**Hand-over note: transforming remote control stunt car**

The customer supplies a large toy brand and meets its buyers for price talks every year. They want a radio controlled car that stands and drives upright on two wheels, then drops to either side and drives on as a low four-wheeled car. Its roof must be on top whichever side it drops to.

- Volume: 100,000 a year.
- Cost: under 9 dollars ex works, without handset, battery pack and charger. They will ask for less each year.
- Standing upright it goes into a box 190 x 190 x 270 mm inside. Ready to run, at most 600 g.
- Upright it spins on the spot, and it stays standing when switched off. Lowered, it drives and steers.
- At least 0.7 m/s on a hard floor. From one side right over to the other within 2.5 s.
- At least 15 minutes of hard play on a charge.
- The brand's own pack is given: 3.7 V, 500 mAh, 14.6 mm across and 53 long, with an 8 A two-pole plug 6.9 x 25 x 7.4 mm. Their 2.4 GHz handset is given too.
- Sound, lamps in two colours on both flanks, and response to a waved hand.
- Children will force the body round by hand, and nothing may break. They will also lean on it: 60 N on any one wheel, or any other point it stands on, must do no damage.
- Indoor use. Toy safety to EN 71, ASTM F963 and IEC 62115, including drops. The pack is reached only with a tool, and no screw may come away when it is opened.

We have our own toolroom, moulding shop, printing and assembly lines. Around us are firms for die casting, stamping, turned and headed parts, springs, wire, circuit boards, motors, plating and packaging.

The designer's answer:

**What the toy has to survive**

I budget 480 g for the toy, 300 g of it in the body, centred 80 mm from the joint at the waist. Lifting the body from level then takes 0.3 x 9.81 x 0.08 = 0.24 N m. The other loads are 60 N on one wheel or support, and a child's hand on the body.

**1. Standing without balancing**

Two wheels on one line need help. Electronic balancing would fall over when switched off. I put four free rollers on outriggers, 65 mm before and behind the axle. With the body level, the centre of mass moves 0.3 x 80 / 0.48 = 50 mm, so it stays inside the rollers.

Rollers pressed on the floor would take load off the tyres. These ride 11 - 9.3 = 1.7 mm clear, and the toy rocks 1.5 degrees before a pair touches.

**2. Roof up on both sides, with one motor**

A body that only hinges lands on its roof on one side. It must also roll half a turn during the full swing. A second motor at the waist would do that, but costs a motor, a driver and room. Instead a drum carries the body's neck, and a bevel on the neck rolls round a bevel fixed to the base. That saves toward the price.

**3. Fourteen teeth against fifteen**

With equal bevels the roll would be complete with the body level, its axle at 80 - 30.5 = 49.5 mm and its 35 mm tyres in the air. With 14 teeth fixed and 15 on the neck, a quarter turn of roll takes 90 x 15/14 = 96.4 degrees of swing. The axle comes down to 80 - 130 sin 6.4° - 30.5 cos 6.4° = 35 mm, and the wheels land.

**4. A motor for each driven wheel**

Spinning on the spot needs separate drives. Each wheel has a size 130 motor through 36:1.

- Speed: 11,000 / 36 = 305 rpm, or 1.1 m/s unloaded. At rated torque it is about 0.85 m/s.
- Torque: 0.0011 x 36 x 0.9³ = 0.029 N m per wheel. Rolling at 5% of the weight needs about 0.005.
- Axle: 60 N at mid-tread acts 16.7 mm outside the bearing. On 4 mm steel that gives 60 x 16.7 / 6.28 = 160 MPa; at the body tyre's outer edge, 32.2 mm out, it gives 308. Drawn C10C yields near 300.

The driven axle steps from 5 to 4.4 to 4 mm, so its gear passes over the wheel's knurl untouched.

**5. Lifting the body, and letting go**

The third motor drives the drum through 518:1. It gives 0.0011 x 518 x 0.9⁵ = 0.34 N m rated against the 0.24 needed, at 127 degrees a second unloaded. A worm would hold the body better, but needs its own thrust bearing and tool. The spur train uses three more of the compound gears that the wheels already use four of.

A slip clutch protects the teeth. At the motor it would leave the slow gears exposed; on the drum it would need four times the torque. It sits one mesh before the drum. Its spring presses with 21 N at the crests of six dogs with 52 degree flanks, and it slips at 0.57 N m on the waist when the motor drives. When a hand does, the mesh's friction adds to that: 0.16 x 4 / 0.9 = 0.7 N m.

At slip the clutch's 0.16 N m puts 0.16 / 0.0048 = 33 N on the last mesh, so it has module 0.8; the faster meshes have 0.5. A hand that twists the body loads the bevels with about 100 N. They have module 1.25 and are in glass-filled nylon.

**6. Knowing where the body is**

One cam lobe on the drum works two microswitches. The first changes over at upright and tells the side. The second closes at 95.4 degrees on both sides, and the braked motor runs on for the last degree. An encoder on the motor would add cost and still need a reference.

**7. Power through two turning joints**

Three motors fill the base, so the pack and main board go in the body. Neither joint turns endlessly, so no slip ring is needed. Nine 0.9 mm wires, six for motors and three for switches, pass down the neck's bore, 6.6 mm at its narrowest, and leave through the drum's hollow trunnion.

Three motors starting draw about 5 A, within the 8 A plug. Each motor has a resettable fuse that holds 0.6 A and cuts off a 1.5 A stall. The main board also drives the speaker, the red and blue lamps and the infrared hand sensor.

**8. Shells to survive drops, from few tools**

Polystyrene is cheaper but brittle, so the shells are ABS with 1.6 mm walls. All four wheels share one rim. The two outriggers are alike, and so are the two shoulders and the two lenses. The driven tyres are hollow TPE with a 1.5 mm wall, to save weight.

The body's tyres are smooth, hard polypropylene, as they must slide sideways when the toy steers; that costs a second tyre tool. They are open to both sides of a web, so that they leave a plain mould. They sit on the rim's two flanges and snap over its lip, stretching by 0.3 / 22.2 = 1.4%. The tread is highest over the web, which takes the floor's load. A hand 20 mm wide that presses 60 N on the tread's edge bends it most halfway in: 60 x 7.25 / 34.5 = 12.6 N mm per mm, or about 20 MPa on 1.95 mm, where polypropylene yields near 25.

**9. A battery door that keeps its screw**

The door swings in on three tabs and closes with one M2.5 screw. The screw's neck stays in an undersize lip, and its thread goes into a metal insert that lasts through repeated opening.

**Making**

- Injection moulded ABS: case, covers, outriggers, rims, drum, motor frame, and the body's shells, shoulders, ports and door.
- Injection moulded acetal: rollers, small gears and clutch pinion. Nylon: clutch gear, ring gear and roller pins. Glass-filled nylon: neck and fixed bevel. Polycarbonate: lenses. TPE: driven tyres. Polypropylene: the body's tyres.
- Cold headed steel: axles and clutch shaft, as heads and collars are upset without swarf.
- Coiled: clutch spring. Etched and assembled: FR4 boards.
- Bought: motors, pack, plugs, switches, speaker, sensor, wires, cable tie, seven 2 mm gear pins, 42 tapping screws, door screw and insert.

**Assembly and service**

1. Put the wheel axle and clutch pinion in the near case. Add gears, clutch spring and shaft, and close the near cover.
2. Turn it over. Fit the near drum with its ring gear, the fixed bevel with its screw, the neck by its timing dot, then the far drum.
3. Fit motors, frame and base board, plug in the harness, and close the far case.
4. Add the far gears and cover, the outriggers with their rollers, and the wheels.
5. Fill the tray, pressing on its wheels while the axle heads can be backed. Lay it to the neck.
6. Plug in the harness and the sensor, close the bonnet and nose clamp over the neck, and screw from below.
7. Fit pack and door.

For service, six screws from below open the body. The motors unplug from the base board, but to reach them the outriggers and the far cover must be unscrewed, and the far wheel and its gear pulled off their axle.

**Check against the brief**

- Box: met, 159 x 168 x 245 mm upright in 190 x 190 x 270.
- Mass: to be weighed. The budget is 480 g; adding up the pieces gives nearer 540 g, against 600. Even if all the extra lies in the body, lifting it takes 0.28 of the 0.34 N m.
- Roof up on both sides: met by the bevels.
- Spin on the spot: met. The 28 mm treads scrub 7 mm out on average: 0.7 x 5.3 x 0.007 x 35 / 135 = 0.007 N m at each wheel, and 0.005 for rolling, of 0.029. Standing switched off: the rollers hold the base; that gear friction alone keeps the body up is to be tested. If it doesn't, the drum needs a detent.
- Steering when lowered: not met within the motors' rating by the sum below; the grips in it are assumed, and to be tested. The body's tyres must scrub sideways. They resist with 50 mm x weight x grip; the driven tyres, 67.5 mm out and under 60% of the weight, give only 0.6 x 67.5 = 41. With soft tyres all round it would turn in wide arcs at best. The body's hard, smooth tyres avoid a steering gear: with a grip of 0.3 against 0.7, they resist with 50 x 0.3 = 15 against 41 x 0.7 = 29. At 540 g, with the centre of mass 53 mm out, that is 0.053 x 5.3 x 0.3 = 0.084 N m, or 0.084 x 35 / 135 = 0.022 N m at each driven wheel. With 0.005 for rolling and 0.6 x 0.007 = 0.004 for the driven tyres' scrub it comes to 0.031, over the rated 0.029. The wheels need a higher ratio, or the body slicker tyres.
- Speed: met, 0.85 m/s at rated torque against 0.7.
- Side to side: met. At the full 0.24 N m it turns about 105 degrees a second, so 193 degrees take 1.8 s of the 2.5.
- Play time: 0.5 Ah / 1.8 A = 17 minutes with everything running; to be tested on aged packs.
- Forcing by hand: the clutch slips at about 0.7 N m, or 5.4 N at the body's axle; to be tested. Past its ends the body bears on the base and the clutch can't help; the neck's strength there must be worked out.
- 60 N: not met by the axles, which yield at 300 x 6.28 / 32.2 = 59 N under a hand on the tread's edge; they need a hardened steel. The tread's edge on the body's tyres comes next, at 60 x 25 / 20 = 75 N, then the outriggers' sockets, estimated at 85 N. Both are to be tested.
- Pack: fits its bay, 56 mm long and 15.4 deep. Pack behind a tool, captive screw: met. Finger gap at the waist: not met, see the weak spots. Drops and the rest of the standards: to be tested.
- Sound and two-coloured lamps: met. Response to a waved hand: to be tested. Handset: not shown; the board has a radio, but the brand must be asked for its protocol.
- Volume: not shown; cavities and machine hours for 400,000 rims a year, and the rest, must be worked out.
- Cost: not costed; the 9 dollars and the yearly cuts must be worked out before the price talks. The geared roll, the shared pieces, the plain wires and the single cam serve it.

Weak spots: the nose passes the near cover's corners with under 1 mm. A child's finger can be caught there, with up to 0.57 + 0.28 = 0.85 N m behind the nose as the body, at its heaviest, comes down. Before release, nose and covers must be reshaped so that the gap is, all through the swing, either too narrow for a finger or wide enough to leave it free; this may cost room in the nose. The model below still has the unsafe gap. Only gear friction and the shorted motor hold the body between its ends. The harness's life in twisting is unproven; if it breaks in cycling tests, it needs finer strands.

design.py (build123d, millimetres) builds the pieces and their assembly, and ends with product, the parts list, where each made piece names the folder of its shop programs. Its other words: bodies: what moves as one, the first standing still; joins: how the copies of a body hold; joints: a tree, each at 0 in the pose drawn; holds_by: the pair that keeps a setting, or hand, or load; couples: gears, screws, belts and cables; followers: pushed along until they touch; rolls: how it runs on the floor; cables: drawn only; order: each copy with the way it comes from, and how far; show: about six seconds of the product at work; along: threaded on before the wire is fixed; in_place: wound, tied or threaded where it sits; yearly: how many are made in a year; spec: the ratings, loads, sizes and flows of such a product; turn: leaves its place by turning; drives: what moves each axis. Part 1 of 3:

FILE: design.py
"""Transforming radio control stunt car, standing upright.

The handset and the USB charger are products of their own, and are left out.
Base pieces are drawn across (u), up from the wheel axle (h) and outward from the middle plane (d).
Body pieces are drawn across (x), along from the nose (s) and from the seam toward the bonnet (f).
"""
import math
from copy import copy
from functools import cache, partial

from build123d import *


# ---- Moulding and fastening
WALL = 1.6
RIB = 1.2
CORNER, ROOT_R, WELL_R = WALL / 2, 0.5, 0.3  # radii between walls, at the roots of ribs and bosses, and round a screw's seat
DRAFT, BORE_DRAFT = 1, 0.6
SHUT_DRAFT = 3  # on edges along which the mould's halves meet
GATE_ROOM = 0.6  # for the stub that a gate leaves
RUN = 0.2  # running clearance on the diameter of moulded bores
GAP = 0.2  # end float, and the gap between mouldings that only pass each other
SCREW_D, SCREW_L, SCREW_PILOT, SCREW_CLEAR = 2.6, 8, 2.15, 2.9  # shell screws
SMALL_D, SMALL_L, SMALL_PILOT, SMALL_CLEAR = 2.2, 8, 1.8, 2.4  # screws of fittings
SWITCH_SCREW_L, STEM_SCREW_L = 5, 18
BOSS_D, SMALL_BOSS_D = 5.2, 4.6
WELL_D, WELL_BOSS_D = 5.6, 8  # the recess of a shell screw, and the boss round it

# ---- Axes
TYRE_R, TYRE_W = 35, 33
WAIST_H = 45  # wheel axle to waist axis
NOSE = 26  # waist axis to the nose of the body
AXLE_S, AXLE_F = 104, -30.5  # body axle
BASE_HUB, BODY_HUB = 51, 46.5  # middle plane to the inner face of the wheels
ROLLER_X, ROLLER_Y, ROLLER_Z = 65, 55.7, 11  # Y: the inner face
ROLLER_R, ROLLER_W = 9.3, 7.3  # the rollers ride clear of the floor, and catch the toy when it has rocked 1.5 degrees
FIXED_TEETH, NECK_TEETH = 14, 15
SWING = 90 * NECK_TEETH / FIXED_TEETH  # the wheels land as the twist reaches a quarter turn

# ---- Wheels
RIM_R, RIM_BORE_R, SEAT_R, LIP_R, RIM_STEP = 23.2, 19.2, 20.8, 22.2, 1.6
FLANGE, LIP_Z = 2, 1
HUB_Z, HUB_D, STEM_D = 24.5, 12, 8
SPOKE_PAIRS, SPOKE_DEPTH, SPOKE_TOP = 5, 4, 30.5
SPOKE = [(4.5, 0.6), (14.5, 2.4), (19.8, 1.6), (19.8, 4.4), (14.8, 5.3), (4.5, 2.8)]
BOLTS, BOLT_R, NUT_R = 10, 21.3, 4.2
TREAD_PITCHES, LUG_H, LUG_DRAFT, TYRE_WALL = 18, 2, 8, 1.5
CROWN_R, CROWN_ANGLE, SIDEWALL_R = 28, 31, 26.2  # the arc across the carcass, and its half span
TREAD_R, TREAD_ANGLE = 38, 25  # the arc across the lugs, and its half span
LUGS = [[(-1, 0.3), (4.4, 1.1), (1.6, 8.4), (-3.2, 8.4), (-3.7, 7.6)], [(-4.2, 10.4), (0.4, 10.4), (1, 11.2), (0.2, 14.1), (-4.2, 14.1)]]
AXLE_D, AXLE_L, AXLE_HEAD_D, AXLE_HEAD_T, AXLE_GRIP, AXLE_LEAD = 4, 42, 7, 1.4, 19, 12
AXLE_JOURNAL_D, AXLE_SEAT_D, AXLE_HUB_D = 5, 4.4, 6.6  # the steps of a driven axle, and its gear's hub
HARD_WALL, HARD_WEB, HARD_SNAP = 2.5, 2, 0.3  # the body's tyres: tread, web, and the catch behind the rim's lip
PRESS, LIGHT_PRESS, STRETCH = 0.06, 0.04, 0.9  # interference of shafts in plastic, of the motors' shafts, and of the tyres' beads

# ---- Base: gear case and side covers
CASE_D, HUB_END, HUB_R, BOTTOM = 32, 23, 23.5, -14
KEEL = [(15, -20), (25, BOTTOM)]  # behind the wheels
LOBES = [(45, 2), (43.5, 10.5), (38.5, 17), (36.9, 20.8), (34, 23.5), (32.2, 31), (27.5, 36.3), (26.4, 41), (23.8, 45)]  # crease, crest, crease ...
CASE_TOWER = [(22.5, 48), (14.4, 52.5), (9.6, 65.5)]  # under the covers
SLOT_D, SLOT_H, NOTCH_H = 13.6, 41, 31.6
CHEEK, CHEEK_D, CHEEK_H = (25, 32.5), 22, 0.6  # a low pad on the lobe beside the notch
SHROUD_R, SHROUD, SHROUD_DRAFT = 22.5, (-17, -38), 0.3  # a wall behind the notch, its angles, and what each face gains toward its root
CASE_SCREWS = [(0, -8.7), (27, 21), (-27, 21)]
COVER_D, COVER_EDGE, COVER_BEVEL, SKIRT_H = 47, 42.5, 2.4, 45.3
COVER = [*KEEL, (45, BOTTOM), (45, -3), (26, 27), (27.3, 37), (24.8, 50.5), (16.8, 55), (11.3, 68)]
FAR_FACE = 34
FAR_BULGE = [*KEEL, (37, BOTTOM), (37, 6), (28, 20)]
BULGE, BULGE_R, BULGE_D = (23.5, 24), 8, 40
FOOT_U, FOOT_H, FOOT_D = 46.5, -3.5, 46.6
SOCKET_U, SOCKET_LIP, SOCKET_D, ROOT_SCREW = 32, 41.6, FOOT_D - WALL, (36.8, 36.8)  # for an outrigger's root; the screw by u and d
PANEL = [(13.5, 36), (6.8, 56.5)]
PANEL_SLOT = [(4, 37.5), (4, 49.5)]
SLASH, SLASH_L, SLASH_ANGLE = (17.2, 45.6), 5.6, 47
VENTS, VENT_PITCH, VENT_W, VENT_H = 4, 4.2, 2.4, 63.2
FOOT_SCREWS = [(-27, -9), (27, -9)]  # behind the wheels
NEAR_SCREWS = [(-25, 34), (25, 34), (6.8, 61.2), (-7.4, -13.3), (7.4, -13.3), *FOOT_SCREWS]
FAR_SCREWS = [*FOOT_SCREWS, (0, 14.8)]
PILLAR_D = 39  # where the covers' bosses meet the case's pillars

# ---- Gear trains
FINE, COARSE, BEVEL_MODULE, SHIFT = 0.5, 0.8, 1.25, 0.25
MOTOR_TEETH, WHEEL_TEETH, PINION_TEETH, AXLE_TEETH, CLUTCH_TEETH, RING_TEETH = 10, 36, 12, 40, 48, 48
FACE, TIER, FIRST_TIER = 2.5, 2.9, 32.7  # tooth width; step from gear to gear; d of the first
GEAR_L = FACE + TIER + 0.3
PIN_D, PIN_L, PIN_FOOT, PIN_FLOAT, SEAT_D = 2, 18, 28, 0.35, 4.2
MOTOR_D, MOTOR_FLATS, MOTOR_L, MOTOR_NOSE, MOTOR_TAIL, MOTOR_SHAFT, MOTOR_TAG, MOTOR_EDGE = 20, 15, 25, 6.15, 10, 2, 8, 0.8  # size 130
MOTOR_FACE, POCKET_END, PINION_AT, PINION_L = CASE_D - WALL, 20, 32.5, 5
AXLE_FOOT = BASE_HUB + AXLE_GRIP - AXLE_L
CLUTCH_FOOT, CLUTCH_SHOULDER, DOG_D, DOG_H, DOGS, DOG_FLANK, BARREL_D = 14, 21.5, 32.6, 0.8, 6, 52, 9
DOG_R, DOG_SLACK = (2.4, 4.2), 0.04
CUP_D, CUP_BORE, CUP_FLOOR, GUIDE_D = 10.4, 7.8, 1.2, 5
SHAFT_D, COLLAR_D, COLLAR_AT, COLLAR_T, SHAFT_FOOT = 3, 7, 43.2, 1.1, 24
SPRING_D, SPRING_WIRE, SPRING_COILS, SPRING_FREE = 7.4, 0.9, 4, 12
SPRING_L = COLLAR_AT - DOG_D - DOG_H - CUP_FLOOR


def apart(a, b, module=FINE):
    """Centre distance of two gears."""
    return (a + b) * module / 2


def polar(at, reach, angle):
    return (at[0] + reach * math.cos(math.radians(angle)), at[1] + reach * math.sin(math.radians(angle)))


def heading(a, b):
    return math.degrees(math.atan2(b[1] - a[1], b[0] - a[0]))


def meeting(a, reach_a, b, reach_b):
    """The point at these distances from a and b, to the left of the line between them."""
    span = math.dist(a, b)
    return polar(a, reach_a, heading(a, b) + math.degrees(math.acos((reach_a**2 + span**2 - reach_b**2) / (2 * reach_a * span))))


def pair(*spots):
    """These places and their twins on the other side."""
    return [(side * x, *rest) for x, *rest in spots for side in (1, -1)]


WAIST = (0, WAIST_H)
DRIVE_2 = polar((0, 0), apart(AXLE_TEETH, PINION_TEETH), -10)
DRIVE_1 = polar(DRIVE_2, apart(WHEEL_TEETH, PINION_TEETH), 45)
DRIVE_MOTOR = polar(DRIVE_1, apart(WHEEL_TEETH, MOTOR_TEETH), -30)
WAIST_MOTOR, WAIST_1 = pair(DRIVE_MOTOR)[1], pair(DRIVE_1)[1]
WAIST_2 = polar(WAIST_1, apart(WHEEL_TEETH, PINION_TEETH), 60)
CLUTCH = polar(WAIST, apart(RING_TEETH, PINION_TEETH, COARSE), -70)  # its gear's teeth stand clear of the axle gear's, however the two float
WAIST_3 = meeting(WAIST_2, apart(WHEEL_TEETH, PINION_TEETH), CLUTCH, apart(CLUTCH_TEETH, PINION_TEETH))
DRIVE_PINS, WAIST_PINS = [DRIVE_1, DRIVE_2], [WAIST_1, WAIST_2, WAIST_3]
FRAME = [(8, -13.4), (20, -6), (41, -6), (41, 5), (31, 24.6), (22.5, 24.6), (19, 21.4)]
CRADLE_W, CRADLE_D = 8, 14  # two cheeks that hold the far motor until its case is on
FORK_H, FORK_W, FORK_T, FORK_SLOT, FORK_D = 20, 6.6, 1.8, 2.6, 29.5  # grips the harness
PROP_W, PROP_T = 6.6, 1.3  # the cross-shaped prop behind each axle

# ---- Waist
DRUM_R, DRUM_D, DRUM_WALL, GROOVE_R, GROOVE_D = 22, 13, 1.6, 20.6, 1.8
COLLAR_R, COLLAR_H = 8, 25.4
TRUNNION_D, TRUNNION_END, WIRE_BORE, WIRE_SLOT = 13.4, 21, 8, 5
DRUM_SCREWS = pair((12.8, 0))
RING_FACE, RING_WEB, RING_PEG_D, RING_PEG_R, RING_SLOT_PLAY = 7, 2.2, 3.2, 12.4, 0.4  # PLAY: at each end of a peg's slot
RING_PEGS = [polar((0, 0), RING_PEG_R, 45 + 90 * k) for k in range(4)]
RING_GATE_R, RING_DIMPLE_D = 9, 2.6
LIMIT_R, LIMIT_FOOT = 21.6, DRUM_D + 2 * GAP
LIMIT_L, LIMIT_H, LIMIT_T, LIMIT_HOLES, LIMIT_HOLE_DROP, LIMIT_TAG, LIMIT_TAG_L = 12.8, 6.5, 5.8, 6.5, 5, 5.08, 1.5  # microswitch of size D2F
LEVER_PIVOT, LEVER_TIP, LEVER_R, LEVER_W, LEVER_T = (-5, 0), (6, 1.9), 1.3, 3, 0.3  # its lever as pressed
LEVER_TRIP, LEVER_FREE = 5.5, 11  # degrees from there; 2 mm at the tip: 1 to switch and 1 of overtravel
# One cam lobe works both switches. The first changes over at upright, and so tells the side that the body is on;
# the second lies in the middle of the gap, and is pressed only at the two ends.
END_TRIP = SWING - 1  # the braked motor runs on for the last degree
TRIP_TIP = polar(LEVER_PIVOT, math.dist(LEVER_PIVOT, LEVER_TIP), heading(LEVER_PIVOT, LEVER_TIP) + LEVER_TRIP)
TRIP_R, LIMIT_ANGLE = math.dist(TRIP_TIP, (0, LIMIT_R)), END_TRIP / 2 - 90 - heading((0, LIMIT_R), TRIP_TIP)
CAM_R = math.dist(LEVER_TIP, (0, LIMIT_R)) - LEVER_R
CAM_EDGES = (270 + END_TRIP / 2, 630 - 1.5 * END_TRIP)
CAM_LOW, CAM_FLANK, CAM_RUN_OUT, CAM_CONE, CAM_END = 16, 35, 4, 18, 21.2
STEM, STEM_FLATS, STEM_SEAT = 10, 6.6, 18.4  # fixed bevel
BEVEL_FACE, BEVEL_BACK, FIXED_R, NECK_R, NECK_MEET = 4.6, 11.3, 9.5, 10.1, 20
NECK_D = 12
NECK_BORE, THRUST_D, THRUST_T, JOURNAL_T = 7, 15.6, 1.8, 2
NECK_WINGS, NECK_KEY_AT, NECK_KEY_T, NECK_END = (-8.5, 10.5), 9, 2.6, 14  # the key fits one way only; from the nose

# ---- Outriggers: x from the wheel axle, z from the floor
BAR_X, BAR_Z, BAR_R, BAR_RIM, GUSSET_Y = 59.5, 17.4, 7.6, 14.5, (40, 49)
DECK_X, DECK_Z, DECK_DIP, BEAD_R = 45.3, 27, (52.5, 23.8), 2
GUARD_R, GUARD_OUT, GUARD_CREASE, GUARD_BLEND = 10.1, 12, 56, 1.2
GUARD_PLAN = [(47, 32.6), (52, 32.6), (62, 49), (80, 49), (80, 64), (59, 64), (47, 47.5)]
GUARD_TOP = [(60, 25.7), (40, 26.4)]
GUARD_WALL, EAR_R = (52.4, 55), 5.2  # the inner wall has no ledge along its lower edge
GUSSET_X, GUSSET_T = 3.5, 1.7  # from the roller's axis
ROOT_Y, ROOT_Z = (CASE_D + 0.6, SOCKET_D), (TYRE_R + BOTTOM + WALL, TYRE_R + FOOT_H - WALL)
ROOT_WALL, ROOT_OUTER_WALL, ROOT_LEAD, ROOT_RAMP = 2.6, 3.8, 0.8, (44.6, 49)
OUTRIGGER_RIM = [(20, ROOT_Z[0] - 0.4), (SOCKET_LIP + 0.8, ROOT_Z[0] - 0.4), (47.3, 17.8), (47.5, BAR_RIM), (48, BAR_RIM), (54, ROLLER_Z), (100, ROLLER_Z)]
STUB_D, JOURNAL_D, PIN_HEAD_D, PIN_HEAD_T = 7.6, 5.6, 6.8, 1.6
DISH_R, DISH_DEPTH = 5.7, 2.2
PEG_D, PEG_PLAY, PEG_SLIT, PEG_LEGS, BARB, BARB_L, BARB_W = 3, 0.1, 0.9, 5, 0.4, 1.6, 1.8  # the split peg of a roller pin
STUB_L, JOURNAL_L = ROLLER_Y - GAP - GUARD_WALL[0], ROLLER_W - DISH_DEPTH + 2 * GAP

# ---- Body: tray
BELLY, HOUSING_DEPTH = -25, -38.5
CHASSIS = [(10, 0), (35, 10), (35, 50), (37, 55), (33, 75), (27.4, 76), (27.4, 92)]
HOUSING = [(19, 87), (25, 82), (37, 82), (44.5, 91), (44.5, 115), (37, 128), (22, 127), (17, 129)]
RAMP_F, RAMP_ANGLE = -1.4, 42  # under the nose, to clear the base when lowered
BODY_SCREWS = pair((30.5, 78.6), (30, 117))
NOSE_SCREWS = pair((16, 15))
WAIST_BOSS = -14
SCREW_FLOOR = 2
BAY_S, BAY_W, BAY_L, BAY_TOP, LEDGE = 56, 27, 56, -7.4, 1.6
DOOR_T, DOOR_RIB, DOOR_SCREW, DOOR_TABS, TAB_W, TAB_L, DOOR_SWING = 2.2, 4.6, (-19.5, 58), (33, 57, 71), 6, 2, 30
CAPTIVE_D, CAPTIVE_PITCH, CAPTIVE_L, CAPTIVE_NECK_D, CAPTIVE_NECK_L, LIP_D, LIP_T = 2.5, 0.45, 8, 1.9, 4.6, 2.1, 1  # the door's screw
INSERT_D, INSERT_L, INSERT_F, CAPTIVE_CLEAR = 3.5, 4, BELLY + CAPTIVE_NECK_L + GAP, 2.7
HOUSING_GROOVE = (41.1, 121.6)
SWITCH, SWITCH_HOLES, SWITCH_THROW, SWITCH_F, SWITCH_H = (-22.5, 37.5), 15, 3, -18.5, 8.6  # slide switch of size SS12F15
BOARD_S, BOARD_W, BOARD_L, BOARD_T, BOARD_F = 62.5, 45, 52, 1.6, -3
BOARD_HOLES = pair((19, -12), (19, 15))
SPEAKER_S, SPEAKER_D, SPEAKER_T, SPEAKER_TAG, SEAT_H = 106, 23, 5, 8.5, 2.4
AXLE_RIB = BODY_HUB + AXLE_GRIP - AXLE_L
LENS_S, LENS_H, LENS_BAND, LENS_TAB, LENS_RIB = (19, 69.5), 10, 3, 2.5, 1.5  # BAND: from the lens to the seam
LAMP_X, LAMP_S, LAMP_L, LAMP_W, LAMP_T = 28, 44, 38, 11, 1  # LED boards
CELL_D, CELL_L, CELL_X = 14.6, 53, -4  # 14500 pack with its protection
COUPLER_X, COUPLER_W, COUPLER_L, COUPLER_T, COUPLER_LATCH = 9.1, 6.9, 25, 7.4, 1.4

# ---- Body: bonnet. A row: s, crown f, edge (x, f), chine (x, f), x at the seam
HOOD = [(-2, 38.8, (11.6, 37.9), (20.6, 34.6), 21.8), (12, 38.8, (12.4, 37.8), (21.3, 34.6), 22.5),
        (26, 38.4, (12.7, 37.4), (21.7, 33.8), 22.9), (40, 37.5, (12.5, 36.5), (21, 32), 22.9),
        (54, 36.2, (11.7, 35.3), (19.5, 28.5), 22.5), (68, 34.5, (10.6, 33.6), (17, 25.5), 22),
        (82, 32, (9.3, 31.2), (15, 23), 21), (96, 28.6, (8, 27.8), (14.5, 20.5), 19),
        (110, 25.6, (7.2, 24.8), (10, 18), 14), (124, 22.4, (6.4, 21.6), (8, 15), 11)]
NOSE_ROOM = 0.8  # the hood ends so far behind the nose, to swing past the near cover's corners with the neck's play taken up
# Faces that end the hood: a point and the way out
HOOD_ENDS = [((0, NOSE_ROOM, 23), (0, -1, 0.03)), ((0, 3.5, 38.8), (0, -1, 0.9)), ((0, 113, 24.5), (0, 1, 0.5)), ((0, 116, 10), (0, 1, 0.03))]
HOOD_CORNERS = [((12, 0.6, 30), (1, -0.9, 0.06)), ((5, 113.6, 24), (1, 1.1, 0.45))]
NOSE_FILL = ((15.2, 7.5, 34.9), (1.1, -0.7, 1))  # takes the notch out of the nose's inside corners
POD = [(37.2, 55, -6), (33.2, 75, -6), (27.6, 79.4, -6), (8, 82.5, -6), (8, 21, -6), (30.4, 23, -6),
       (37, 55, 4), (34, 37, 25), (29.4, 29.5, 29), (32.4, 72, 12), (27, 78.5, 16), (24, 67.5, 32), (30.4, 55, 27.5),
       (22.5, 38, 33.4), (21.5, 22.2, 33.2), (10, 23, 29), (10, 72, 14)]
POD_EDGE = [(37.4, 53.5, -6), (35, 33, -6), (25, 23.6, -6), (37, 53, 5), (34.4, 37.5, 23.5), (33.8, 33.4, 21), (29.4, 29.4, 29), (23.6, 23.8, 32), (24, 23.4, 29), (20, 40, -6), (20, 30, 28)]
CANOPY_CHEEK = [(8.6, 101.6, 24.8), (15.4, 95.6, 21.6), (13.4, 81, 28), (14.6, 68, 29.4), (16.6, 64, 25.6), (19, 70, 8), (17, 95, 8), (8, 101, 8), (8, 68, 28)]
DECK = [(21, 86, -6), (26, 110, -6), (17.4, 129.4, -6), (19, 88.5, 18), (23, 109.5, 19.2), (17, 125.5, 14.6),
        (12, 90, 21.4), (13, 111.5, 20.8), (16.4, 128, 8)]
WING_F, WAIST_F = 9, 7
RIM_LINE = [(-20, 23), (33, 23), (49.7, 6), (50, 0), (150, 0)]  # s, f
SPINE = [(11, 7.5), (9, 46), (6, 80), (3, 88.5)]
SCOOP = [(8.4, 11), (6.3, 35.5)]
SPINE_H, SCOOP_H, GILL_PITCH, GILL_S = 0.9, 2.4, 4.2, (35, 41.5)
LOUVRES, LOUVRE_W, LOUVRE_L = (94.5, 102.7), 1.3, 12.6
BROW = [(6.6, 105.2), (0, 107.2), (0, 112.4), (6, 110.6)]  # end and middle of its lower edge, middle and end of its upper edge
GROOVE = [(11.5, 45.5), (12.2, 45.5), (8.3, 90), (7.4, 90)]
SIDE_VENT = [(22.3, 24.8), (25.8, 27.5), (23.2, 38), (20.2, 38)]
TAIL_RIBS, TAIL_PITCH, RAIL_X, RAIL_NOTCH, TAIL_S = 7, 3.2, 14.8, 1.3, 124.5
PORT_S, PORT_PITCH, PORT_D, PORT_BORE, PORT_F, PORT_TILT = 120.3, 11.5, 9, 6.8, 20, 12
PORT_TAB, PORT_TAB_F = [(16.7, 118.6), (18, 118.6), (18, 123), (16.7, 124)], 17.4
PORT_SEAT, PORT_SCREWS = 11.5, pair((11.5, 110.5))
CLAMP_POSTS, CLAMP_CORNER = pair((11, 23)), 1
CLAMP = [(10, 0, -3), (35.05, 10, -3), (35.05, 56, -3), (34.95, 10.1, 3), (34.95, 56, 3),
         (30, 9, 17), (30, 56, 17), (11.8, 1.3, 23), (22, 7, 23), (22, 56, 23)]
CLAMP_ENDS = [((0, 49.5, 4), (0, 1, 0.45)), ((0, 49.7, 0), (0, 1, 0.06))]
HEADLIGHT = [(31.6, 19, 11), (29, 12, 13), (23.4, 11.5, 14), (23.4, 26.5, 14), (30.4, 28, 13),
             (23.7, 15, 29), (28, 15.5, 24), (23.7, 20.5, 29), (27, 21, 22.5)]
SHOULDER_S = 102.5
SHOULDER = [(49.6, 11.5, -3), (37.4, 11.5, -3), (49, 11, 12.5), (38, 8, 9.5)]  # x, half length, height on the wing
SHOULDER_ARM = [(49.6, 10.5, -3), (49.6, 12, -3), (38.5, 23, -3), (29, 21.5, -3), (29, 13.5, -3), (37.4, 7, -3),
                (49, 10.8, 12.4), (38, 8, 9.4), (37.7, 21.5, 2.4), (30.4, 20, 2), (30.4, 14.5, 2)]
DAMPER_R, DAMPER_X, DAMPER_RINGS = 8.4, (24.4, 40), (25.3, 27.4, 29.5, 35.8)
SHOULDER_SCREWS = [(40, -5.5), (40, 5.5)]
SENSOR_T = 1

# ---- Plugs on the main board and on the base board: place, turn, poles, pitch
PLUGS = {"Battery plug": (16.5, -19.8, 0, 2, 3.96), "Switch plug": (-15, -21, 0, 2, 2), "Harness plug": (0, -15.5, 0, 9, 2), "Speaker plug": (-19, 8, 90, 2, 1.5),
         "Right lamp plug": (19, 7.4, 90, 3, 1.5), "Left lamp plug": (11.4, 22.2, 180, 3, 1.5), "Sensor plug": (3, 22.9, 0, 4, 1.5)}
BASE_PLUGS = {"Base plug": (0, 9, 180, 9, 2), "Near motor plug": (-17.2, 0, 0, 2, 2), "Far motor plug": (17.2, 0, 0, 2, 2), "Waist motor plug": (9.8, 0, 0, 2, 2)}
JST = {3.96: ("VH", 3.9, 8.5, 16.5), 2: ("PH", 3.9, 4.5, 8), 1.5: ("ZH", 3, 3.5, 5.5)}  # series, length beyond the poles, width, height when mated
BASE_BOARD = [(5.2, 4.8), (5.2, -4.4), (21.5, -4.4), (21.5, 26), (13, 26), (4.5, 21.5), (4.5, 18)]
BASE_HOLES = pair((17.8, 13.6))
AERIAL, BATTERY_PIN_HOLE = (-12, 23.1), 1.7
LAMP_PADS = [7.6, 11.2, 14.8]  # along an LED board
WIRE, WIRE_PITCH, SUPPLY_WIRE = 0.9, 1, 1.6  # 28 AWG, and 22 AWG from the battery
TIE_W, TIE_T = 2.5, 1  # cable tie
WIRE_DROP = 26.5  # d at which the harness runs down the far case


# ---------------------------------------------------------------- Drawing aids
SLOPE, LEAN = math.tan(math.radians(DRAFT)), math.tan(math.radians(SHUT_DRAFT))


def whole(half):
    """A symmetric outline, anticlockwise, from the corners of its right half."""
    return [*half, *((-x, y) for x, y in reversed(half))]


def inset(corners, by):
    """An anticlockwise outline with all its sides moved inward."""
    moved = []
    for a, b, c in zip(corners[-1:] + corners[:-1], corners, corners[1:] + corners[:1]):
        turn = (heading(b, c) - heading(a, b) + 180) % 360 - 180
        moved.append(polar(b, by / math.cos(math.radians(turn / 2)), heading(a, b) + 90 + turn / 2))
    return moved


def tapered(corners, *levels):
    """A solid with flat sides, through an outline that is set in at each level: (z, inset)."""
    rings = [Wire.make_polygon([(x, y, z) for x, y in inset(corners, by)]) for z, by in levels]
    return Solid.make_loft(rings, ruled=True)


def drafted(corners, root, tip, by=0):
    """An outline drawn out from root to tip with draft."""
    return tapered(corners, (root, by), (tip, by + abs(tip - root) * SLOPE))


def flared(corners, root, tip):
    """An outline at tip that widens toward root, enough for the mould's halves to meet on its sides."""
    return tapered(corners, (root, -abs(tip - root) * LEAN), (tip, 0))


def oblong(x0, y0, x1, y1):
    (x0, x1), (y0, y1) = sorted((x0, x1)), sorted((y0, y1))
    return [(x0, y0), (x1, y0), (x1, y1), (x0, y1)]


def posts(spots, d, root, tip, draft=DRAFT, mode=Mode.ADD):
    """Round bosses from root to tip, d across at the tip."""
    height, way = abs(tip - root), (0, 0, 1 if tip > root else -1)
    grown = d / 2 + height * math.tan(math.radians(draft))
    planes = [Plane((x, y, root), x_dir=(1, 0, 0), z_dir=way) for x, y in spots]
    solids = [Solid.make_cone(grown, d / 2, height, p) if draft else Solid.make_cylinder(d / 2, height, p) for p in planes]
    add(solids, mode=mode)
    return solids


def holes(spots, d, mouth, floor, draft=0):
    """Cored holes from mouth to floor, d across at the floor."""
    posts(spots, d, mouth, floor, draft, Mode.SUBTRACT)


def pilots(spots, d, mouth, floor):
    """Holes for tapping screws, d across at the mouth, with a little draft."""
    holes(spots, d - 2 * abs(floor - mouth) * math.tan(math.radians(BORE_DRAFT)), mouth, floor, BORE_DRAFT)


def lead_ins(spots, d, mouth, way, size=0.4):
    """Chamfers at the mouths of holes that run that way."""
    posts(spots, d - 0.2, mouth, mouth + way * (size + 0.1), 45, Mode.SUBTRACT)


def turned(*outline):
    """A solid of revolution about z, from (radius, z) corners."""
    return Solid.revolve(Face(Wire.make_polygon([(r, 0, z) for r, z in outline])), 360, Axis.Z)


def across(outline, reach=100):
    """A (y, z) outline drawn out to both sides along x."""
    return Solid.extrude(Face(Wire.make_polygon([(-reach, y, z) for y, z in outline])), (2 * reach, 0, 0))


def trimmed(solid, ends, by=0):
    """What is left of a solid behind planes, each a point and its way out."""
    for point, way in ends:
        solid = solid.split(Plane(point, z_dir=way).offset(-by), Keep.BOTTOM) or solid
    return solid


def faceted(corners, by=0, blend=0):
    """The convex solid over these corners, with its faces set in and its edges blended."""
    with BuildPart() as hull:
        ConvexPolyhedron(corners)
    solid = hull.part.solid()
    if by + blend:
        solid = trimmed(solid, [(face.center(), face.normal_at()) for face in solid.faces()], by + blend)
    return solid.offset_3d(None, blend) if blend else solid


def sharp_edges(solid, way=1, least=40):
    """The edges at which a solid's skin turns outward (1) or inward (-1) by so many degrees or more."""
    normals, found = {}, []
    for face in solid.faces():
        for edge in face.edges():
            normal = face.normal_at(edge @ 0.5)
            other = normals.setdefault(edge, normal)
            if normal.get_angle(other) > least and way * normal.cross(other).dot(edge % 0.5) > 0:
                found.append(edge)
    return ShapeList(found)


def rounded(room, mouth=-1, radius=CORNER, least=40):
    """A room to be cut out, with its corners rounded, all but those of its mouth, which is its lowest (-1) or highest (1) face."""
    rim = room.faces().sort_by(Axis.Z, reverse=mouth > 0)[0].edges()
    return room.solid().fillet(radius, [edge for edge in sharp_edges(room, 1, least) if edge not in rim])


def rooted(rib, level, radius=ROOT_R):
    """A rib or boss with a fillet round its root, where it stands on a floor at that z."""
    under = Plane((0, 0, level), z_dir=(0, 0, level - rib.center().Z))
    floor = under * Solid.make_box(400, 400, 20, Plane((-200, -200, 0)))
    both = (rib + floor).solid()
    return both.fillet(radius, sharp_edges(both, -1).filter_by_position(Axis.Z, level - 0.01, level + 0.01)) - floor


def bosses(spots, d, root, tip):
    """Posts with a fillet at their roots."""
    add([rooted(post, root) for post in posts(spots, d, root, tip, mode=Mode.PRIVATE)])


def tooth(teeth, module, shift, backlash):
    """One flank of an involute tooth of 20 degrees, from root to tip: (radius, half angle)."""
    pitch, pressure = teeth * module / 2, math.radians(20)
    base, root = pitch * math.cos(pressure), pitch + module * (shift - 1.25)
    tip = pitch + module * (shift + (0.9 if shift > 0 else 1))
    involute = lambda r: math.tan(a := math.acos(min(base / r, 1))) - a
    half = (module * (math.pi / 2 + 2 * shift * math.tan(pressure)) - backlash) / (2 * pitch) + involute(pitch)
    start = max(base, root)
    radii = [root] * (start > root + 0.05) + [start if start > root + 0.05 else root, (start + tip) / 2, tip]
    return [(r, math.degrees(half - involute(r))) for r in radii]


@cache
def gear_face(teeth, module=FINE):
    """A spur gear with a tooth on +x. Pinions are shifted out, and the backlash comes off the wheels."""
    small = teeth < 17
    flank = tooth(teeth, module, SHIFT if small else -SHIFT, 0 if small else 0.2 * module)
    edges = []
    for k in range(teeth):
        rising, falling, following = ([polar((0, 0), r, 360 / teeth * n + side * a) for r, a in flank] for n, side in ((k, -1), (k, 1), (k + 1, -1)))
        for side in (rising, falling):
            edges += [Edge.make_three_point_arc(*side[-3:])] + [Edge.make_line(*side[:2])] * (len(side) > 3)
        edges += [Edge.make_line(rising[-1], falling[-1]), Edge.make_line(falling[0], following[0])]
    face = Face(Wire(edges))
    return face if face.normal_at().Z > 0 else -face


def bevel_teeth(teeth, mate, outside):
    """Straight bevel teeth on their root cone, with the apex at the origin and the axis along z."""
    cone, reach = math.atan2(teeth, mate), math.hypot(teeth, mate) * BEVEL_MODULE / 2
    virtual = teeth / math.cos(cone)
    flank = tooth(virtual, BEVEL_MODULE, 0, 0.07 * BEVEL_MODULE)[-3:]
    flank = [(flank[0][0] - 1.2, flank[0][1]), *flank]

    def section(scale):
        def spot(r, a):
            rise = r * math.cos(math.radians(a)) - virtual * BEVEL_MODULE / 2
            return Vector(reach * math.sin(cone) + rise * math.cos(cone), r * math.sin(math.radians(a)), reach * math.cos(cone) - rise * math.sin(cone)) * scale
        left, right = ([spot(r, side * a) for r, a in flank] for side in (1, -1))
        return Wire([Edge.make_line(*left[:2]), Edge.make_three_point_arc(*left[1:]), Edge.make_line(left[-1], right[-1]),
                     Edge.make_three_point_arc(*right[:0:-1]), Edge.make_line(right[1], right[0]), Edge.make_line(right[0], left[0])])

    root = math.tan(cone - math.atan(1.25 * BEVEL_MODULE / reach))
    toe, heel = (reach - BEVEL_FACE) * math.cos(cone), (mate / 2 + 0.85) * BEVEL_MODULE
    one = Solid.make_loft([section(0.5), section(1.4)], ruled=True)
    with BuildPart() as gear:
        add(turned((0, 0), (heel * root, heel), (outside + 1, heel), (outside + 1, BEVEL_BACK + 1), (0, BEVEL_BACK + 1)))
        with PolarLocations(0, teeth):
            add(one)
        add(turned((0, toe), (outside, toe), (outside + 0.1, BEVEL_BACK), (0, BEVEL_BACK)), mode=Mode.INTERSECT)
    return gear.part


def motor_section(grow=0):
    with BuildSketch() as section:
        Circle(MOTOR_D / 2 + grow)
        Rectangle(MOTOR_FLATS + 2 * grow, 2 * MOTOR_D, mode=Mode.INTERSECT)
    return section.sketch.face()


def tier(k):
    return FIRST_TIER + k * TIER


# ---------------------------------------------------------------- Wheels
@cache
def make_tyre():
    """Hollow and open toward the rim, with two staggered rows of chevron lugs."""
    def crown(rise, angle=CROWN_ANGLE):
        return [polar((TYRE_R - LUG_H - CROWN_R, 0), CROWN_R + rise, side * angle) for side in (1, 0, -1)]

    bead, half, bore = TYRE_W / 2 - FLANGE, TYRE_W / 2, SEAT_R - STRETCH / 2
    flip = lambda points: [(r, -z) for r, z in points]
    with BuildPart() as lugs:
        with BuildSketch(Plane.YZ):
            top, root = [polar((TYRE_R - 0.2 - TREAD_R, 0), TREAD_R, side * TREAD_ANGLE) for side in (1, 0, -1)], crown(-1.2, 34)
            with BuildLine():
                ThreePointArc(top)
                ThreePointArc(root)
                Line(top[0], root[0])
                Line(top[-1], root[-1])
            make_face()
        extrude(amount=6, both=True)
        levels = [(LUG_H - TYRE_R - rise, rise * math.tan(math.radians(LUG_DRAFT))) for rise in (-5.5, LUG_H + 1)]
        add(Compound([Plane.XZ * tapered(lug, *levels) for lug in LUGS]), mode=Mode.INTERSECT)
    with BuildPart() as tyre:
        with BuildSketch(Plane.XZ):
            outside = [(RIM_R + 0.1, half - 0.6), (SIDEWALL_R, half), crown(0)[0]]
            inside = [(bore, bead - TYRE_WALL), (RIM_R + 1, bead - TYRE_WALL), (SIDEWALL_R, half - TYRE_WALL), crown(-TYRE_WALL)[0]]
            with BuildLine():
                ThreePointArc(crown(0))
                ThreePointArc(crown(-TYRE_WALL))
                for side in (list, flip):
                    ThreePointArc(side(outside))
                    Polyline(*side([outside[0], (RIM_R + 0.1, bead), (bore, bead), *inside]))
            make_face()
        revolve(axis=Axis.Z)
        pitch = 360 / TREAD_PITCHES
        rows = [*lugs.solids(), *(lug.mirror(Plane.XY).rotate(Axis.Z, pitch / 2) for lug in lugs.solids())]
        add([lug.rotate(Axis.Z, k * pitch - 90) for k in range(TREAD_PITCHES) for lug in rows])
    return tyre.part


@cache
def make_body_tyre():
    """Hard and smooth, to slide sideways as the toy steers. It is open to both sides of a web, sits on the rim's two flanges,
    and snaps in behind the rim's lip. Drawn from the rim's inner face."""
    near, far, middle, stop = LIP_Z, TYRE_W - LIP_Z, TYRE_W / 2, TYRE_W - FLANGE + 0.04
    edge, skin = TYRE_R - (middle - near) * LEAN, TYRE_R - HARD_WALL

    def pocket(hub, way):
        """From the end of the sleeve, along the web, to the end of the tread."""
        floor, mouth = middle + way * HARD_WEB / 2, middle + way * (middle - near)
        flare = abs(mouth - floor) * SLOPE
        return [(hub - flare, mouth), (hub, floor + way * ROOT_R), (hub + ROOT_R, floor),
                (skin - ROOT_R, floor), (skin, floor + way * ROOT_R), (skin + flare, mouth)]

    with BuildPart() as tyre:
        add(turned((LIP_R + 0.05, near), *pocket(LIP_R + 1.6, -1), (edge - 0.3, near), (edge, near + 0.3), (TYRE_R, middle), (edge, far - 0.3), (edge - 0.3, far),
                   *pocket(RIM_R + 1.4, 1)[::-1], (RIM_R + 0.1, far), (RIM_R + 0.05, far - 0.3), (RIM_R + 0.03, stop), (RIM_R - 0.3, stop),
                   (LIP_R + 0.2, FLANGE + 2), (LIP_R - HARD_SNAP, FLANGE + 0.05), (LIP_R + 0.03, FLANGE)))
    return tyre.part


def dish(drop=0):
    """The (radius, z) line of the spokes' faces."""
    return [(0, HUB_Z - 0.5 - drop), (HUB_D / 2 - 1, HUB_Z - 0.5 - drop), (RIM_BORE_R + 1, SPOKE_TOP - drop)]


@cache
def make_rim():
    with BuildPart() as spoke:
        add(tapered(SPOKE, (HUB_Z - SPOKE_DEPTH - 1, -0.15), (TYRE_W, 0.15)))
        add(turned(*dish(SPOKE_DEPTH), *dish()[::-1]), mode=Mode.INTERSECT)
    with BuildPart() as rim:
        # Barrel with the two flanges that hold the tyre's beads
        add(turned((RIM_BORE_R + 0.3, LIP_Z), (LIP_R - 0.5, LIP_Z), (LIP_R, LIP_Z + 0.5), (LIP_R, FLANGE - 0.1), (SEAT_R, FLANGE),
                   (SEAT_R, TYRE_W - FLANGE), (RIM_R, TYRE_W - FLANGE + 0.05), (RIM_R - 0.1, TYRE_W - 0.3), (RIM_R - 0.4, TYRE_W),
                   (RIM_BORE_R + 0.6, TYRE_W), (RIM_BORE_R + 0.55, TYRE_W - RIM_STEP), (RIM_BORE_R - 0.1, TYRE_W - RIM_STEP - 0.1),
                   (RIM_BORE_R - 0.3, SPOKE_TOP - SPOKE_DEPTH - 0.5)))
        floor = HUB_Z - 0.5 - SPOKE_DEPTH
        add(turned((0, 0), (STEM_D / 2 - 0.4, 0), (STEM_D / 2, floor), (HUB_D / 2, floor), (HUB_D / 2 - 0.3, HUB_Z), (0, HUB_Z)))
        with PolarLocations(0, SPOKE_PAIRS):
            add([spoke.part, spoke.part.mirror(Plane.XZ)])
        nuts = [polar((0, 0), NUT_R, 360 * (k + 0.5) / SPOKE_PAIRS) for k in range(SPOKE_PAIRS)]
        posts(nuts, 2.8, HUB_Z - 0.2, HUB_Z + 0.8)
        holes(nuts, 1.3, HUB_Z + 1, HUB_Z - 1.5)
        holes([(0, 0)], 4.8, HUB_Z + 1, AXLE_GRIP + 2, DRAFT)
        holes([polar((0, 0), BOLT_R, 360 * (k + 0.5) / BOLTS) for k in range(BOLTS)], 1.6, TYRE_W, TYRE_W - 0.4)
        holes([(0, 0)], AXLE_D - PRESS, 0, AXLE_GRIP)
        holes([(0, 0)], AXLE_D + 0.02, 0, AXLE_LEAD, BORE_DRAFT)
        lead_ins([(0, 0)], AXLE_D + RUN, 0, 1)
    return rim.part


def axle_profile(driven):
    """A driven axle steps down from its journal to the gear's seat, and again so that the gear passes over the wheel's knurl."""
    r, head, shoulder, end = AXLE_D / 2, AXLE_HEAD_D / 2, FIRST_TIER + GAP - AXLE_FOOT, tier(3) + FACE - AXLE_FOOT
    steps = [(AXLE_JOURNAL_D / 2, 0), (AXLE_JOURNAL_D / 2, shoulder - 0.3), (AXLE_SEAT_D / 2, shoulder + 0.3), (AXLE_SEAT_D / 2, end - 0.6), (r, end - 0.2)]
    return [(0, -AXLE_HEAD_T), (head - 0.3, -AXLE_HEAD_T), (head, 0.3 - AXLE_HEAD_T), (head, 0), *(steps if driven else [(r, 0)]),
            (r, AXLE_L - 0.4), (r - 0.4, AXLE_L), (0, AXLE_L)]


@cache
def make_axle():
    """Headed, for a driven wheel. Its two knurls are drawn plain."""
    with BuildPart() as axle:
        add(turned(*axle_profile(True)))
    return axle.part


@cache
def make_body_axle():
    """Headed, for a free wheel. Its knurl is drawn plain."""
    with BuildPart() as axle:
        add(turned(*axle_profile(False)))
    return axle.part


@cache
def make_roller():
    floor, bore = ROLLER_W - DISH_DEPTH, (JOURNAL_D + RUN) / 2
    with BuildPart() as roller:
        with BuildSketch(Plane.XZ) as section:
            Polygon((bore + 0.3, 0), (bore + 1.4, 0), (bore + 1.5, floor - 1.8), (ROLLER_R - 2.9, floor - 0.6), (ROLLER_R - 2.7, 0), (ROLLER_R - 0.3, 0),
                    (ROLLER_R, ROLLER_W / 2), (ROLLER_R - 0.3, ROLLER_W), (DISH_R, ROLLER_W), (PIN_HEAD_D / 2 + 0.5, floor), (bore, floor), (bore, 0.3), align=None)
            fillet(section.vertices().group_by(Axis.X)[-2], 1.6)
            fillet(section.vertices().group_by(Axis.Y)[-1].sort_by(Axis.X)[0], 1.2)
        revolve(axis=Axis.Z)
    return roller.part


@cache
def make_roller_pin():
    """Keeps a roller on its journal: its head bears at z = 0, and its split peg snaps in behind the stub."""
    catch, r, head = -JOURNAL_L - STUB_L - GAP, PEG_D / 2, PIN_HEAD_D / 2
    tip, half, flare = catch - BARB_L, PEG_SLIT / 2, PEG_D * SLOPE
    with BuildPart() as pin:
        add(turned((0, tip - 0.1), (r - 0.15, tip), (r + BARB, catch - 0.4), (r + BARB, catch), (0, catch)))
        Box(BARB_W, 2 * PEG_D, -4 * tip, mode=Mode.INTERSECT)
        add(turned((0, catch), (r, catch), (r, 0), (head, 0), (head, PIN_HEAD_T - 0.3), (head - 0.3, PIN_HEAD_T), (0, PIN_HEAD_T)))
        with BuildSketch(Plane.XY.offset(catch + PEG_LEGS)):
            Polygon((0, half), (-PEG_D, half + flare), (-PEG_D, -half - flare), (0, -half), (PEG_D, -half - flare), (PEG_D, half + flare), align=None)
        extrude(amount=PEG_LEGS + 2 * BARB_L, dir=(0, 0, -1), mode=Mode.SUBTRACT)
        holes([(0, 0)], 1.5, PIN_HEAD_T, -2, DRAFT)
        lead_ins([(0, 0)], 1.7, PIN_HEAD_T, -1, 0.7)
    return pin.part


# ---------------------------------------------------------------- Outrigger
def along_y(outline, y0, y1):
    """An (x, z) outline drawn out along y."""
    return Solid.extrude(Face(Wire.make_polygon([(x, y0, z) for x, z in outline])), (0, y1 - y0, 0))


def under_outrigger():
    """All that lies below the outrigger's rim, which sweeps down from the bar to the rollers."""
    (y0, y1), lip = GUSSET_Y, OUTRIGGER_RIM[0][1]
    raised = across([(-y1, ROLLER_Z), (-y0, BAR_RIM), (y0, BAR_RIM), (y1, ROLLER_Z), (y1, 0), (-y1, 0)])
    deck = tapered(oblong(30, -ROOT_Y[0], DECK_X + WALL + 0.6, ROOT_Y[0]), (0, -0.5), (lip, -0.15))
    return along_y([*OUTRIGGER_RIM, (100, -50), (20, -50)], -100, 100) + raised + deck


def crossbar(by=0):
    """Bar and deck as one section."""
    r, low = BAR_R - by, ROLLER_Z - 2 - by
    start, end = polar((BAR_X, BAR_Z), r, 125), polar((BAR_X, BAR_Z), r, 4)
    with BuildPart() as bar:
        with BuildSketch(Plane.XZ):
            with BuildLine():
                ThreePointArc(start, (BAR_X, BAR_Z + r), end)
                toe = end if by else (end[0] + BEAD_R, end[1] - BEAD_R - 0.2)
                if not by:
                    RadiusArc(end, toe, BEAD_R + 0.4)
                Polyline(toe, (toe[0] + 0.2, low), (DECK_X + by - 0.25, low), (DECK_X + by + 0.1, DECK_Z - by), (DECK_DIP[0], DECK_DIP[1] - by), start)
            make_face()
        extrude(amount=GUARD_WALL[1], both=True)
        notch = ROOT_Y[0] + 1.8 + by
        half = [(0, notch), (GUARD_PLAN[0][0] + 1, notch), (GUARD_PLAN[0][0] + 1, GUSSET_Y[0] + 6), (DECK_DIP[0] + 2, GUARD_WALL[1] - 0.5), (100, GUARD_WALL[1] - 0.5)]
        add(drafted([*((x, -y) for x, y in half), *half[::-1]], 0, 40, by - 0.3), mode=Mode.INTERSECT)  # notched for the covers' feet
    return bar.part


@cache
def mudguard(by=0):
    """Mudguard and the arm that leads to it."""
    r, low, centre = GUARD_OUT - by, ROLLER_Z - 2 - by, (ROLLER_X, ROLLER_Z)
    with BuildPart() as guard:
        with BuildSketch(Plane.XZ) as side:
            with BuildLine():
                ThreePointArc(*(polar(centre, r, a) for a in (2, GUARD_CREASE / 2, GUARD_CREASE)))
                Polyline(polar(centre, r, GUARD_CREASE), *((x, z - by) for x, z in GUARD_TOP), (GUARD_TOP[-1][0], low), (ROLLER_X + r + 0.1, low), polar(centre, r, 2))
            make_face()
            fillet(side.vertices().filter_by_position(Axis.Y, BAR_Z, 40).filter_by_position(Axis.X, DECK_DIP[0], 100), 6 - by)
        extrude(amount=-80)
        with BuildSketch(Plane.XY.offset(low)) as plan:
            Polygon(*inset(GUARD_PLAN, by), align=None)
            fillet(plan.vertices().group_by(Axis.Y)[-1].sort_by(Axis.X)[0], 4 - by)
        extrude(amount=22, taper=DRAFT, mode=Mode.INTERSECT)
        if not by:
            flank = guard.faces().filter_by(lambda face: face.normal_at().Y > 0.3)
            ridge = guard.faces().filter_by(lambda face: face.normal_at().Z > 0.1)
            fillet([edge for edge in flank.edges() if edge in ridge.edges()], GUARD_BLEND)
    return guard.part


def guard_arch():
    """The room over a roller, which runs on inward beside the front gusset."""
    r, length, front = GUARD_R - 0.1, 30, ROLLER_X + GUSSET_X + GUSSET_T / 2
    arch = Solid.make_cone(r, r + length * SLOPE, length, Plane((ROLLER_X, GUSSET_Y[1] - 1, ROLLER_Z), x_dir=(1, 0, 0), z_dir=(0, 1, 0)))
    beside = flared(oblong(front + 0.8, GUSSET_Y[1] - 0.2, 100, 100), 0, ROLLER_Z + GUARD_R)
    return arch & (drafted(oblong(0, sum(GUARD_WALL) / 2, 100, 100), 0, 30) + beside)


def guard_wall():
    return tapered(oblong(0, GUARD_WALL[0], 100, GUARD_WALL[1]), (0, ROLLER_Z * SLOPE), (30, (ROLLER_Z - 30) * SLOPE))


def root_plan():
    (y0, y1), x, lead = ROOT_Y, SOCKET_U + GAP, ROOT_LEAD
    outline = [(x, y0 + lead), (x + lead, y0), (ROOT_RAMP[1] + 1, y0), (ROOT_RAMP[1] + 1, y1), (x + lead, y1), (x, y1 - lead)]
    return drafted(outline, ROLLER_Z, ROOT_Z[1] + 1, (ROLLER_Z - ROOT_Z[0]) * SLOPE + 0.05)


def outrigger_root():
    """A channel that fills the socket in a cover's foot, with the boss of its screw."""
    (low, top), x, lead, end = ROOT_Z, SOCKET_U + GAP, ROOT_LEAD, GUARD_PLAN[0][0] + 3
    ramp = [(ROOT_RAMP[1] + 2, GUARD_TOP[0][1] - 1), (ROOT_RAMP[1], GUARD_TOP[0][1] + 0.2), (ROOT_RAMP[0], top)]
    side = [(x - 1, low + lead + 1), (x + lead, low), (SOCKET_LIP + 0.3, low), (end - 2, low - 6), (end + 1, low - 6), *ramp, (x + lead, top), (x - 1, top - lead - 1)]
    with BuildPart() as core:
        add(along_y([(x, 0), (end + 1, 0), *((u, z - ROOT_WALL) for u, z in ramp), (x, top - ROOT_WALL)], *ROOT_Y))
        add(drafted(oblong(x + ROOT_WALL, ROOT_Y[0] + ROOT_WALL, GUARD_PLAN[0][0] + 0.6, ROOT_Y[1] - ROOT_OUTER_WALL), ROLLER_Z, top, -0.2), mode=Mode.INTERSECT)
        fillet(sharp_edges(core.part).filter_by_position(Axis.X, 0, GUARD_PLAN[0][0]), CORNER)
        add(rooted(*posts([ROOT_SCREW], BOSS_D, top - ROOT_WALL, ROLLER_Z, BORE_DRAFT, Mode.PRIVATE), top - ROOT_WALL), mode=Mode.SUBTRACT)
    with BuildPart() as root:
        add(Plane.XZ * drafted(side, -CASE_D, -SOCKET_D, (CASE_D - SOCKET_D) * SLOPE + 0.01))
        add(root_plan(), mode=Mode.INTERSECT)
        # Its two outer edges are chamfered to clear the socket's round corners
        split(bisect_by=Plane((0, SOCKET_D - ROOT_R, top), z_dir=(0, 1, 1)), keep=Keep.BOTTOM)
        add(across([(SOCKET_D - 2 * ROOT_R, low - ROOT_R), (SOCKET_D + ROOT_R, low - ROOT_R), (SOCKET_D + ROOT_R, low + 2 * ROOT_R)], SOCKET_LIP + GAP), mode=Mode.SUBTRACT)
        add(core.part, mode=Mode.SUBTRACT)
        pilots([ROOT_SCREW], SCREW_PILOT, low - 0.3, top + 0.3)
    return root.part


@cache
def make_outrigger():
    """Each roller's journal stands on a wall between two gussets; each root is screwed into a side cover."""
    axis = Plane((ROLLER_X, 0, ROLLER_Z), x_dir=(1, 0, 0), z_dir=(0, 1, 0))
    sides = lambda *solids: [side for solid in solids for side in (solid, solid.mirror(Plane.XZ))]
    rib = lambda *corners: drafted(oblong(*corners), 30, 0, (ROLLER_Z - 30) * SLOPE)
    seat, stub_end, bore = GUARD_WALL[0], ROLLER_Y - GAP, (PEG_D + PEG_PLAY) / 2
    tip, front = stub_end + JOURNAL_L, ROLLER_X + GUSSET_X + GUSSET_T / 2
    with BuildPart() as room:
        behind = drafted(oblong(0, 0, ROLLER_X - STUB_D / 2 - 1, 80), 0, 30) + drafted(oblong(0, 0, front, sum(GUARD_WALL) / 2), 0, 30)
        add([crossbar(WALL), mudguard(WALL) & behind])
        gussets = [rib(x - GUSSET_T / 2, y, x + GUSSET_T / 2, GUARD_WALL[0] + 1) for x, y in ((ROLLER_X - GUSSET_X, ROOT_Y[1] - 1), (ROLLER_X + GUSSET_X, GUSSET_Y[0]))]
        beams = [rib(DECK_X, y0, ROLLER_X + GUSSET_X, y1) for y0, y1 in ((ROOT_Y[0] + 0.5, ROOT_Y[0] + 2.3), (ROOT_Y[1] - 3, ROOT_Y[1] - 0.3))]
        add([guard_wall(), *gussets, *sides(*beams)], mode=Mode.SUBTRACT)
    middle, *pockets, over_arch = room.solids().filter_by_position(Axis.Y, -1, 100).sort_by(Axis.Y)
    pockets = [*(rounded(pocket, radius=ROOT_R) for pocket in pockets), over_arch, *(guard_arch() - guard_wall()).solids()]
    with BuildPart() as outrigger:
        add([crossbar(), *sides(mudguard(), outrigger_root())])
        add([rounded(middle), *sides(*pockets), under_outrigger()], mode=Mode.SUBTRACT)
        add(sides(Solid.make_cylinder(EAR_R, 6, axis.offset(seat - 1)) & guard_wall()))
        add(sides(axis * turned((0, seat + 1), (STUB_D / 2, seat + 1), (STUB_D / 2, stub_end), (JOURNAL_D / 2 + 0.2, stub_end), (JOURNAL_D / 2, stub_end + 0.2),
                                (JOURNAL_D / 2 - 0.06, tip - 0.3), (JOURNAL_D / 2 - 0.3, tip), (0, tip))))
        add(sides(axis * turned((0, seat - 0.2), (bore, seat - 0.2), (bore + 0.09, tip - 0.3), (bore + 0.3, tip), (0, tip))), mode=Mode.SUBTRACT)
    return outrigger.part

# ---------------------------------------------------------------- Gear case
def lobes(by, d):
    """The case's outline at d, set in; its lobes are the stepped ramp."""
    under = [*KEEL, (LOBES[0][0], BOTTOM)]
    half = [*under, *LOBES, *CASE_TOWER]
    points = [(u, h, d) for u, h in inset(whole(half), by)]
    edges = [Edge.make_line(points[0], points[-1]), Edge.make_line(*points[len(half) - 1:len(half) + 1])]
    for side in (points[:len(half)], points[:len(half) - 1:-1]):
        low, ramp, tower = side[:len(under) + 1], side[len(under):], side[-len(CASE_TOWER) - 1:]
        edges += [Edge.make_three_point_arc(*ramp[k:k + 3]) for k in range(0, len(LOBES) - 1, 2)]
        edges += [Edge.make_line(a, b) for a, b in [*zip(low, low[1:]), *zip(tower, tower[1:])]]
    return Wire(edges)


@cache
def case_body(by=0):
    with BuildPart() as body:
        add(Solid.make_loft([lobes(by, 0), lobes(by + CASE_D * SLOPE, CASE_D - by)], ruled=True))
        posts([WAIST], 2 * (HUB_R - by - (HUB_END - by) * SLOPE), 0, HUB_END - by)
    return body.part


def cheek():
    """The ramp's skin, raised a little beside the notch."""
    skin = Solid.make_loft([lobes(-CHEEK_H, 0), lobes(CHEEK_D * SLOPE - CHEEK_H, CHEEK_D)], ruled=True)
    return skin & tapered(oblong(CHEEK[0], CHEEK[1] - 1.4, 40, CHEEK[1] + 3.2), (0, 0), (CHEEK_D, 0.5))


def shroud():
    """The curved wall behind the notch, and the notch's floor, which runs out from its end."""
    def section(d, grown):
        (start, end), inner, outer, top = SHROUD, SHROUD_R - grown, SHROUD_R + RIB + grown, NOTCH_H - 0.1 + grown
        first, fork, low = start + math.degrees(grown / outer), math.degrees(math.asin((top - WAIST_H) / outer)), top - RIB - 2 * grown
        back, front = ([(*polar(WAIST, r, a), d) for a in (first, (first + last) / 2, last)] for r, last in ((inner, end), (outer, fork)))
        floor = [back[-1], (back[-1][0] + 1, low, d), (LOBES[0][0], low, d), (LOBES[0][0], top, d), front[-1]]
        return Wire([Edge.make_three_point_arc(*back), *map(Edge.make_line, floor, floor[1:]), Edge.make_three_point_arc(*front[::-1]), Edge.make_line(front[0], back[0])])
    return Solid.make_loft([section(0, 0), section(CASE_D, SHROUD_DRAFT)], ruled=True)


def drum_slot():
    """The slot across the case, with its round notch for the neck."""
    with BuildPart() as slot:
        with BuildSketch(Plane.YZ):
            with Locations((SLOT_H, 0)):
                Ellipse(SLOT_H - NOTCH_H, SLOT_D)
                Rectangle(50, 2 * SLOT_D, align=(Align.MIN, Align.CENTER))
        extrude(amount=80, both=True)
    return slot.part


@cache
def case_shell():
    """What both halves share: the shell, the slot for the drum, and the bearings of one wheel drive."""
    with BuildPart() as case:
        add([case_body(), cheek(), cheek().mirror(Plane.YZ)])
        add(rounded(case_body(WALL) - [shroud(), shroud().mirror(Plane.YZ)]), mode=Mode.SUBTRACT)
        add(drum_slot(), mode=Mode.SUBTRACT)
        motor_pocket(DRIVE_MOTOR)
        pin_seats(DRIVE_PINS)
        bosses([(0, 0)], AXLE_JOURNAL_D + 4, MOTOR_FACE, AXLE_FOOT + GAP)
        posts([(0, 0)], AXLE_JOURNAL_D + 2.6, CASE_D, FIRST_TIER)
        holes([(0, 0)], AXLE_JOURNAL_D + RUN, FIRST_TIER, AXLE_FOOT)
        lead_ins([(0, 0)], AXLE_JOURNAL_D + RUN, AXLE_FOOT + GAP, 1, 0.3)
    return case.part


def arc_wall(centre, inner, outer, start, end, root, tip, draft=DRAFT):
    """A curved wall between two angles."""
    def section(z, by):
        turn = math.copysign(math.degrees(by / outer), end - start)
        arcs = [[(*polar(centre, r, a), z) for a in (start + turn, (start + end) / 2, end - turn)] for r in (inner + by, outer - by)]
        return Wire([*(Edge.make_three_point_arc(*arc) for arc in arcs), *(Edge.make_line(a, b) for a, b in zip(arcs[0][::2], arcs[1][::2]))])
    return Solid.make_loft([section(root, 0), section(tip, abs(tip - root) * math.tan(math.radians(draft)))], ruled=True)


def motor_pocket(at):
    depth = MOTOR_FACE - POCKET_END
    sleeve = extrude(motor_section(RIB + 0.45), amount=depth, dir=(0, 0, -1), taper=DRAFT, mode=Mode.PRIVATE)
    room = extrude(motor_section(0.1 + depth * SLOPE), amount=depth, dir=(0, 0, 1), taper=DRAFT, mode=Mode.PRIVATE)
    mouth = extrude(motor_section(0.6 + depth * SLOPE), amount=1, dir=(0, 0, 1), taper=35, mode=Mode.PRIVATE)
    add(Pos(*at, MOTOR_FACE) * rooted(sleeve, 0) - Pos(*at, POCKET_END) * (rounded(room, radius=ROOT_R, least=60) + mouth))
    holes([at], MOTOR_NOSE + RUN, MOTOR_FACE, CASE_D)


def pin_seats(spots):
    """Each pin is shut in between a blind boss, whose height sets its gear's tier, and the cover."""
    posts(spots, SEAT_D + 0.4, MOTOR_FACE, PIN_FOOT - PIN_FLOAT - 1)
    for k, at in enumerate(spots):
        posts([at], SEAT_D, CASE_D, tier(k) - GAP)
        holes([at], PIN_D + 0.02, tier(k), PIN_FOOT - PIN_FLOAT, BORE_DRAFT)
        lead_ins([at], PIN_D + RUN, tier(k) - GAP, -1, 0.25)


def pillars(spots):
    posts(spots, BOSS_D, CASE_D, PILLAR_D)
    pilots(spots, SCREW_PILOT, PILLAR_D, CASE_D - 0.4)


def wells(spots, skin, face, floor=WALL, within=None):
    """Recesses for screws, from the outside at skin down to a boss that bears at face."""
    way = math.copysign(1, skin - face)
    tubes = [rooted(post, skin - way * WALL) + post for post in posts(spots, WELL_BOSS_D, skin - way * WALL / 2, face, mode=Mode.PRIVATE)]
    add([tube & within for tube in tubes] if within else tubes)
    add([rounded(well, way, WELL_R) for well in posts(spots, WELL_D, skin + way * 2, face + way * floor, mode=Mode.PRIVATE)], mode=Mode.SUBTRACT)
    holes(spots, SCREW_CLEAR, face + way * floor, face)
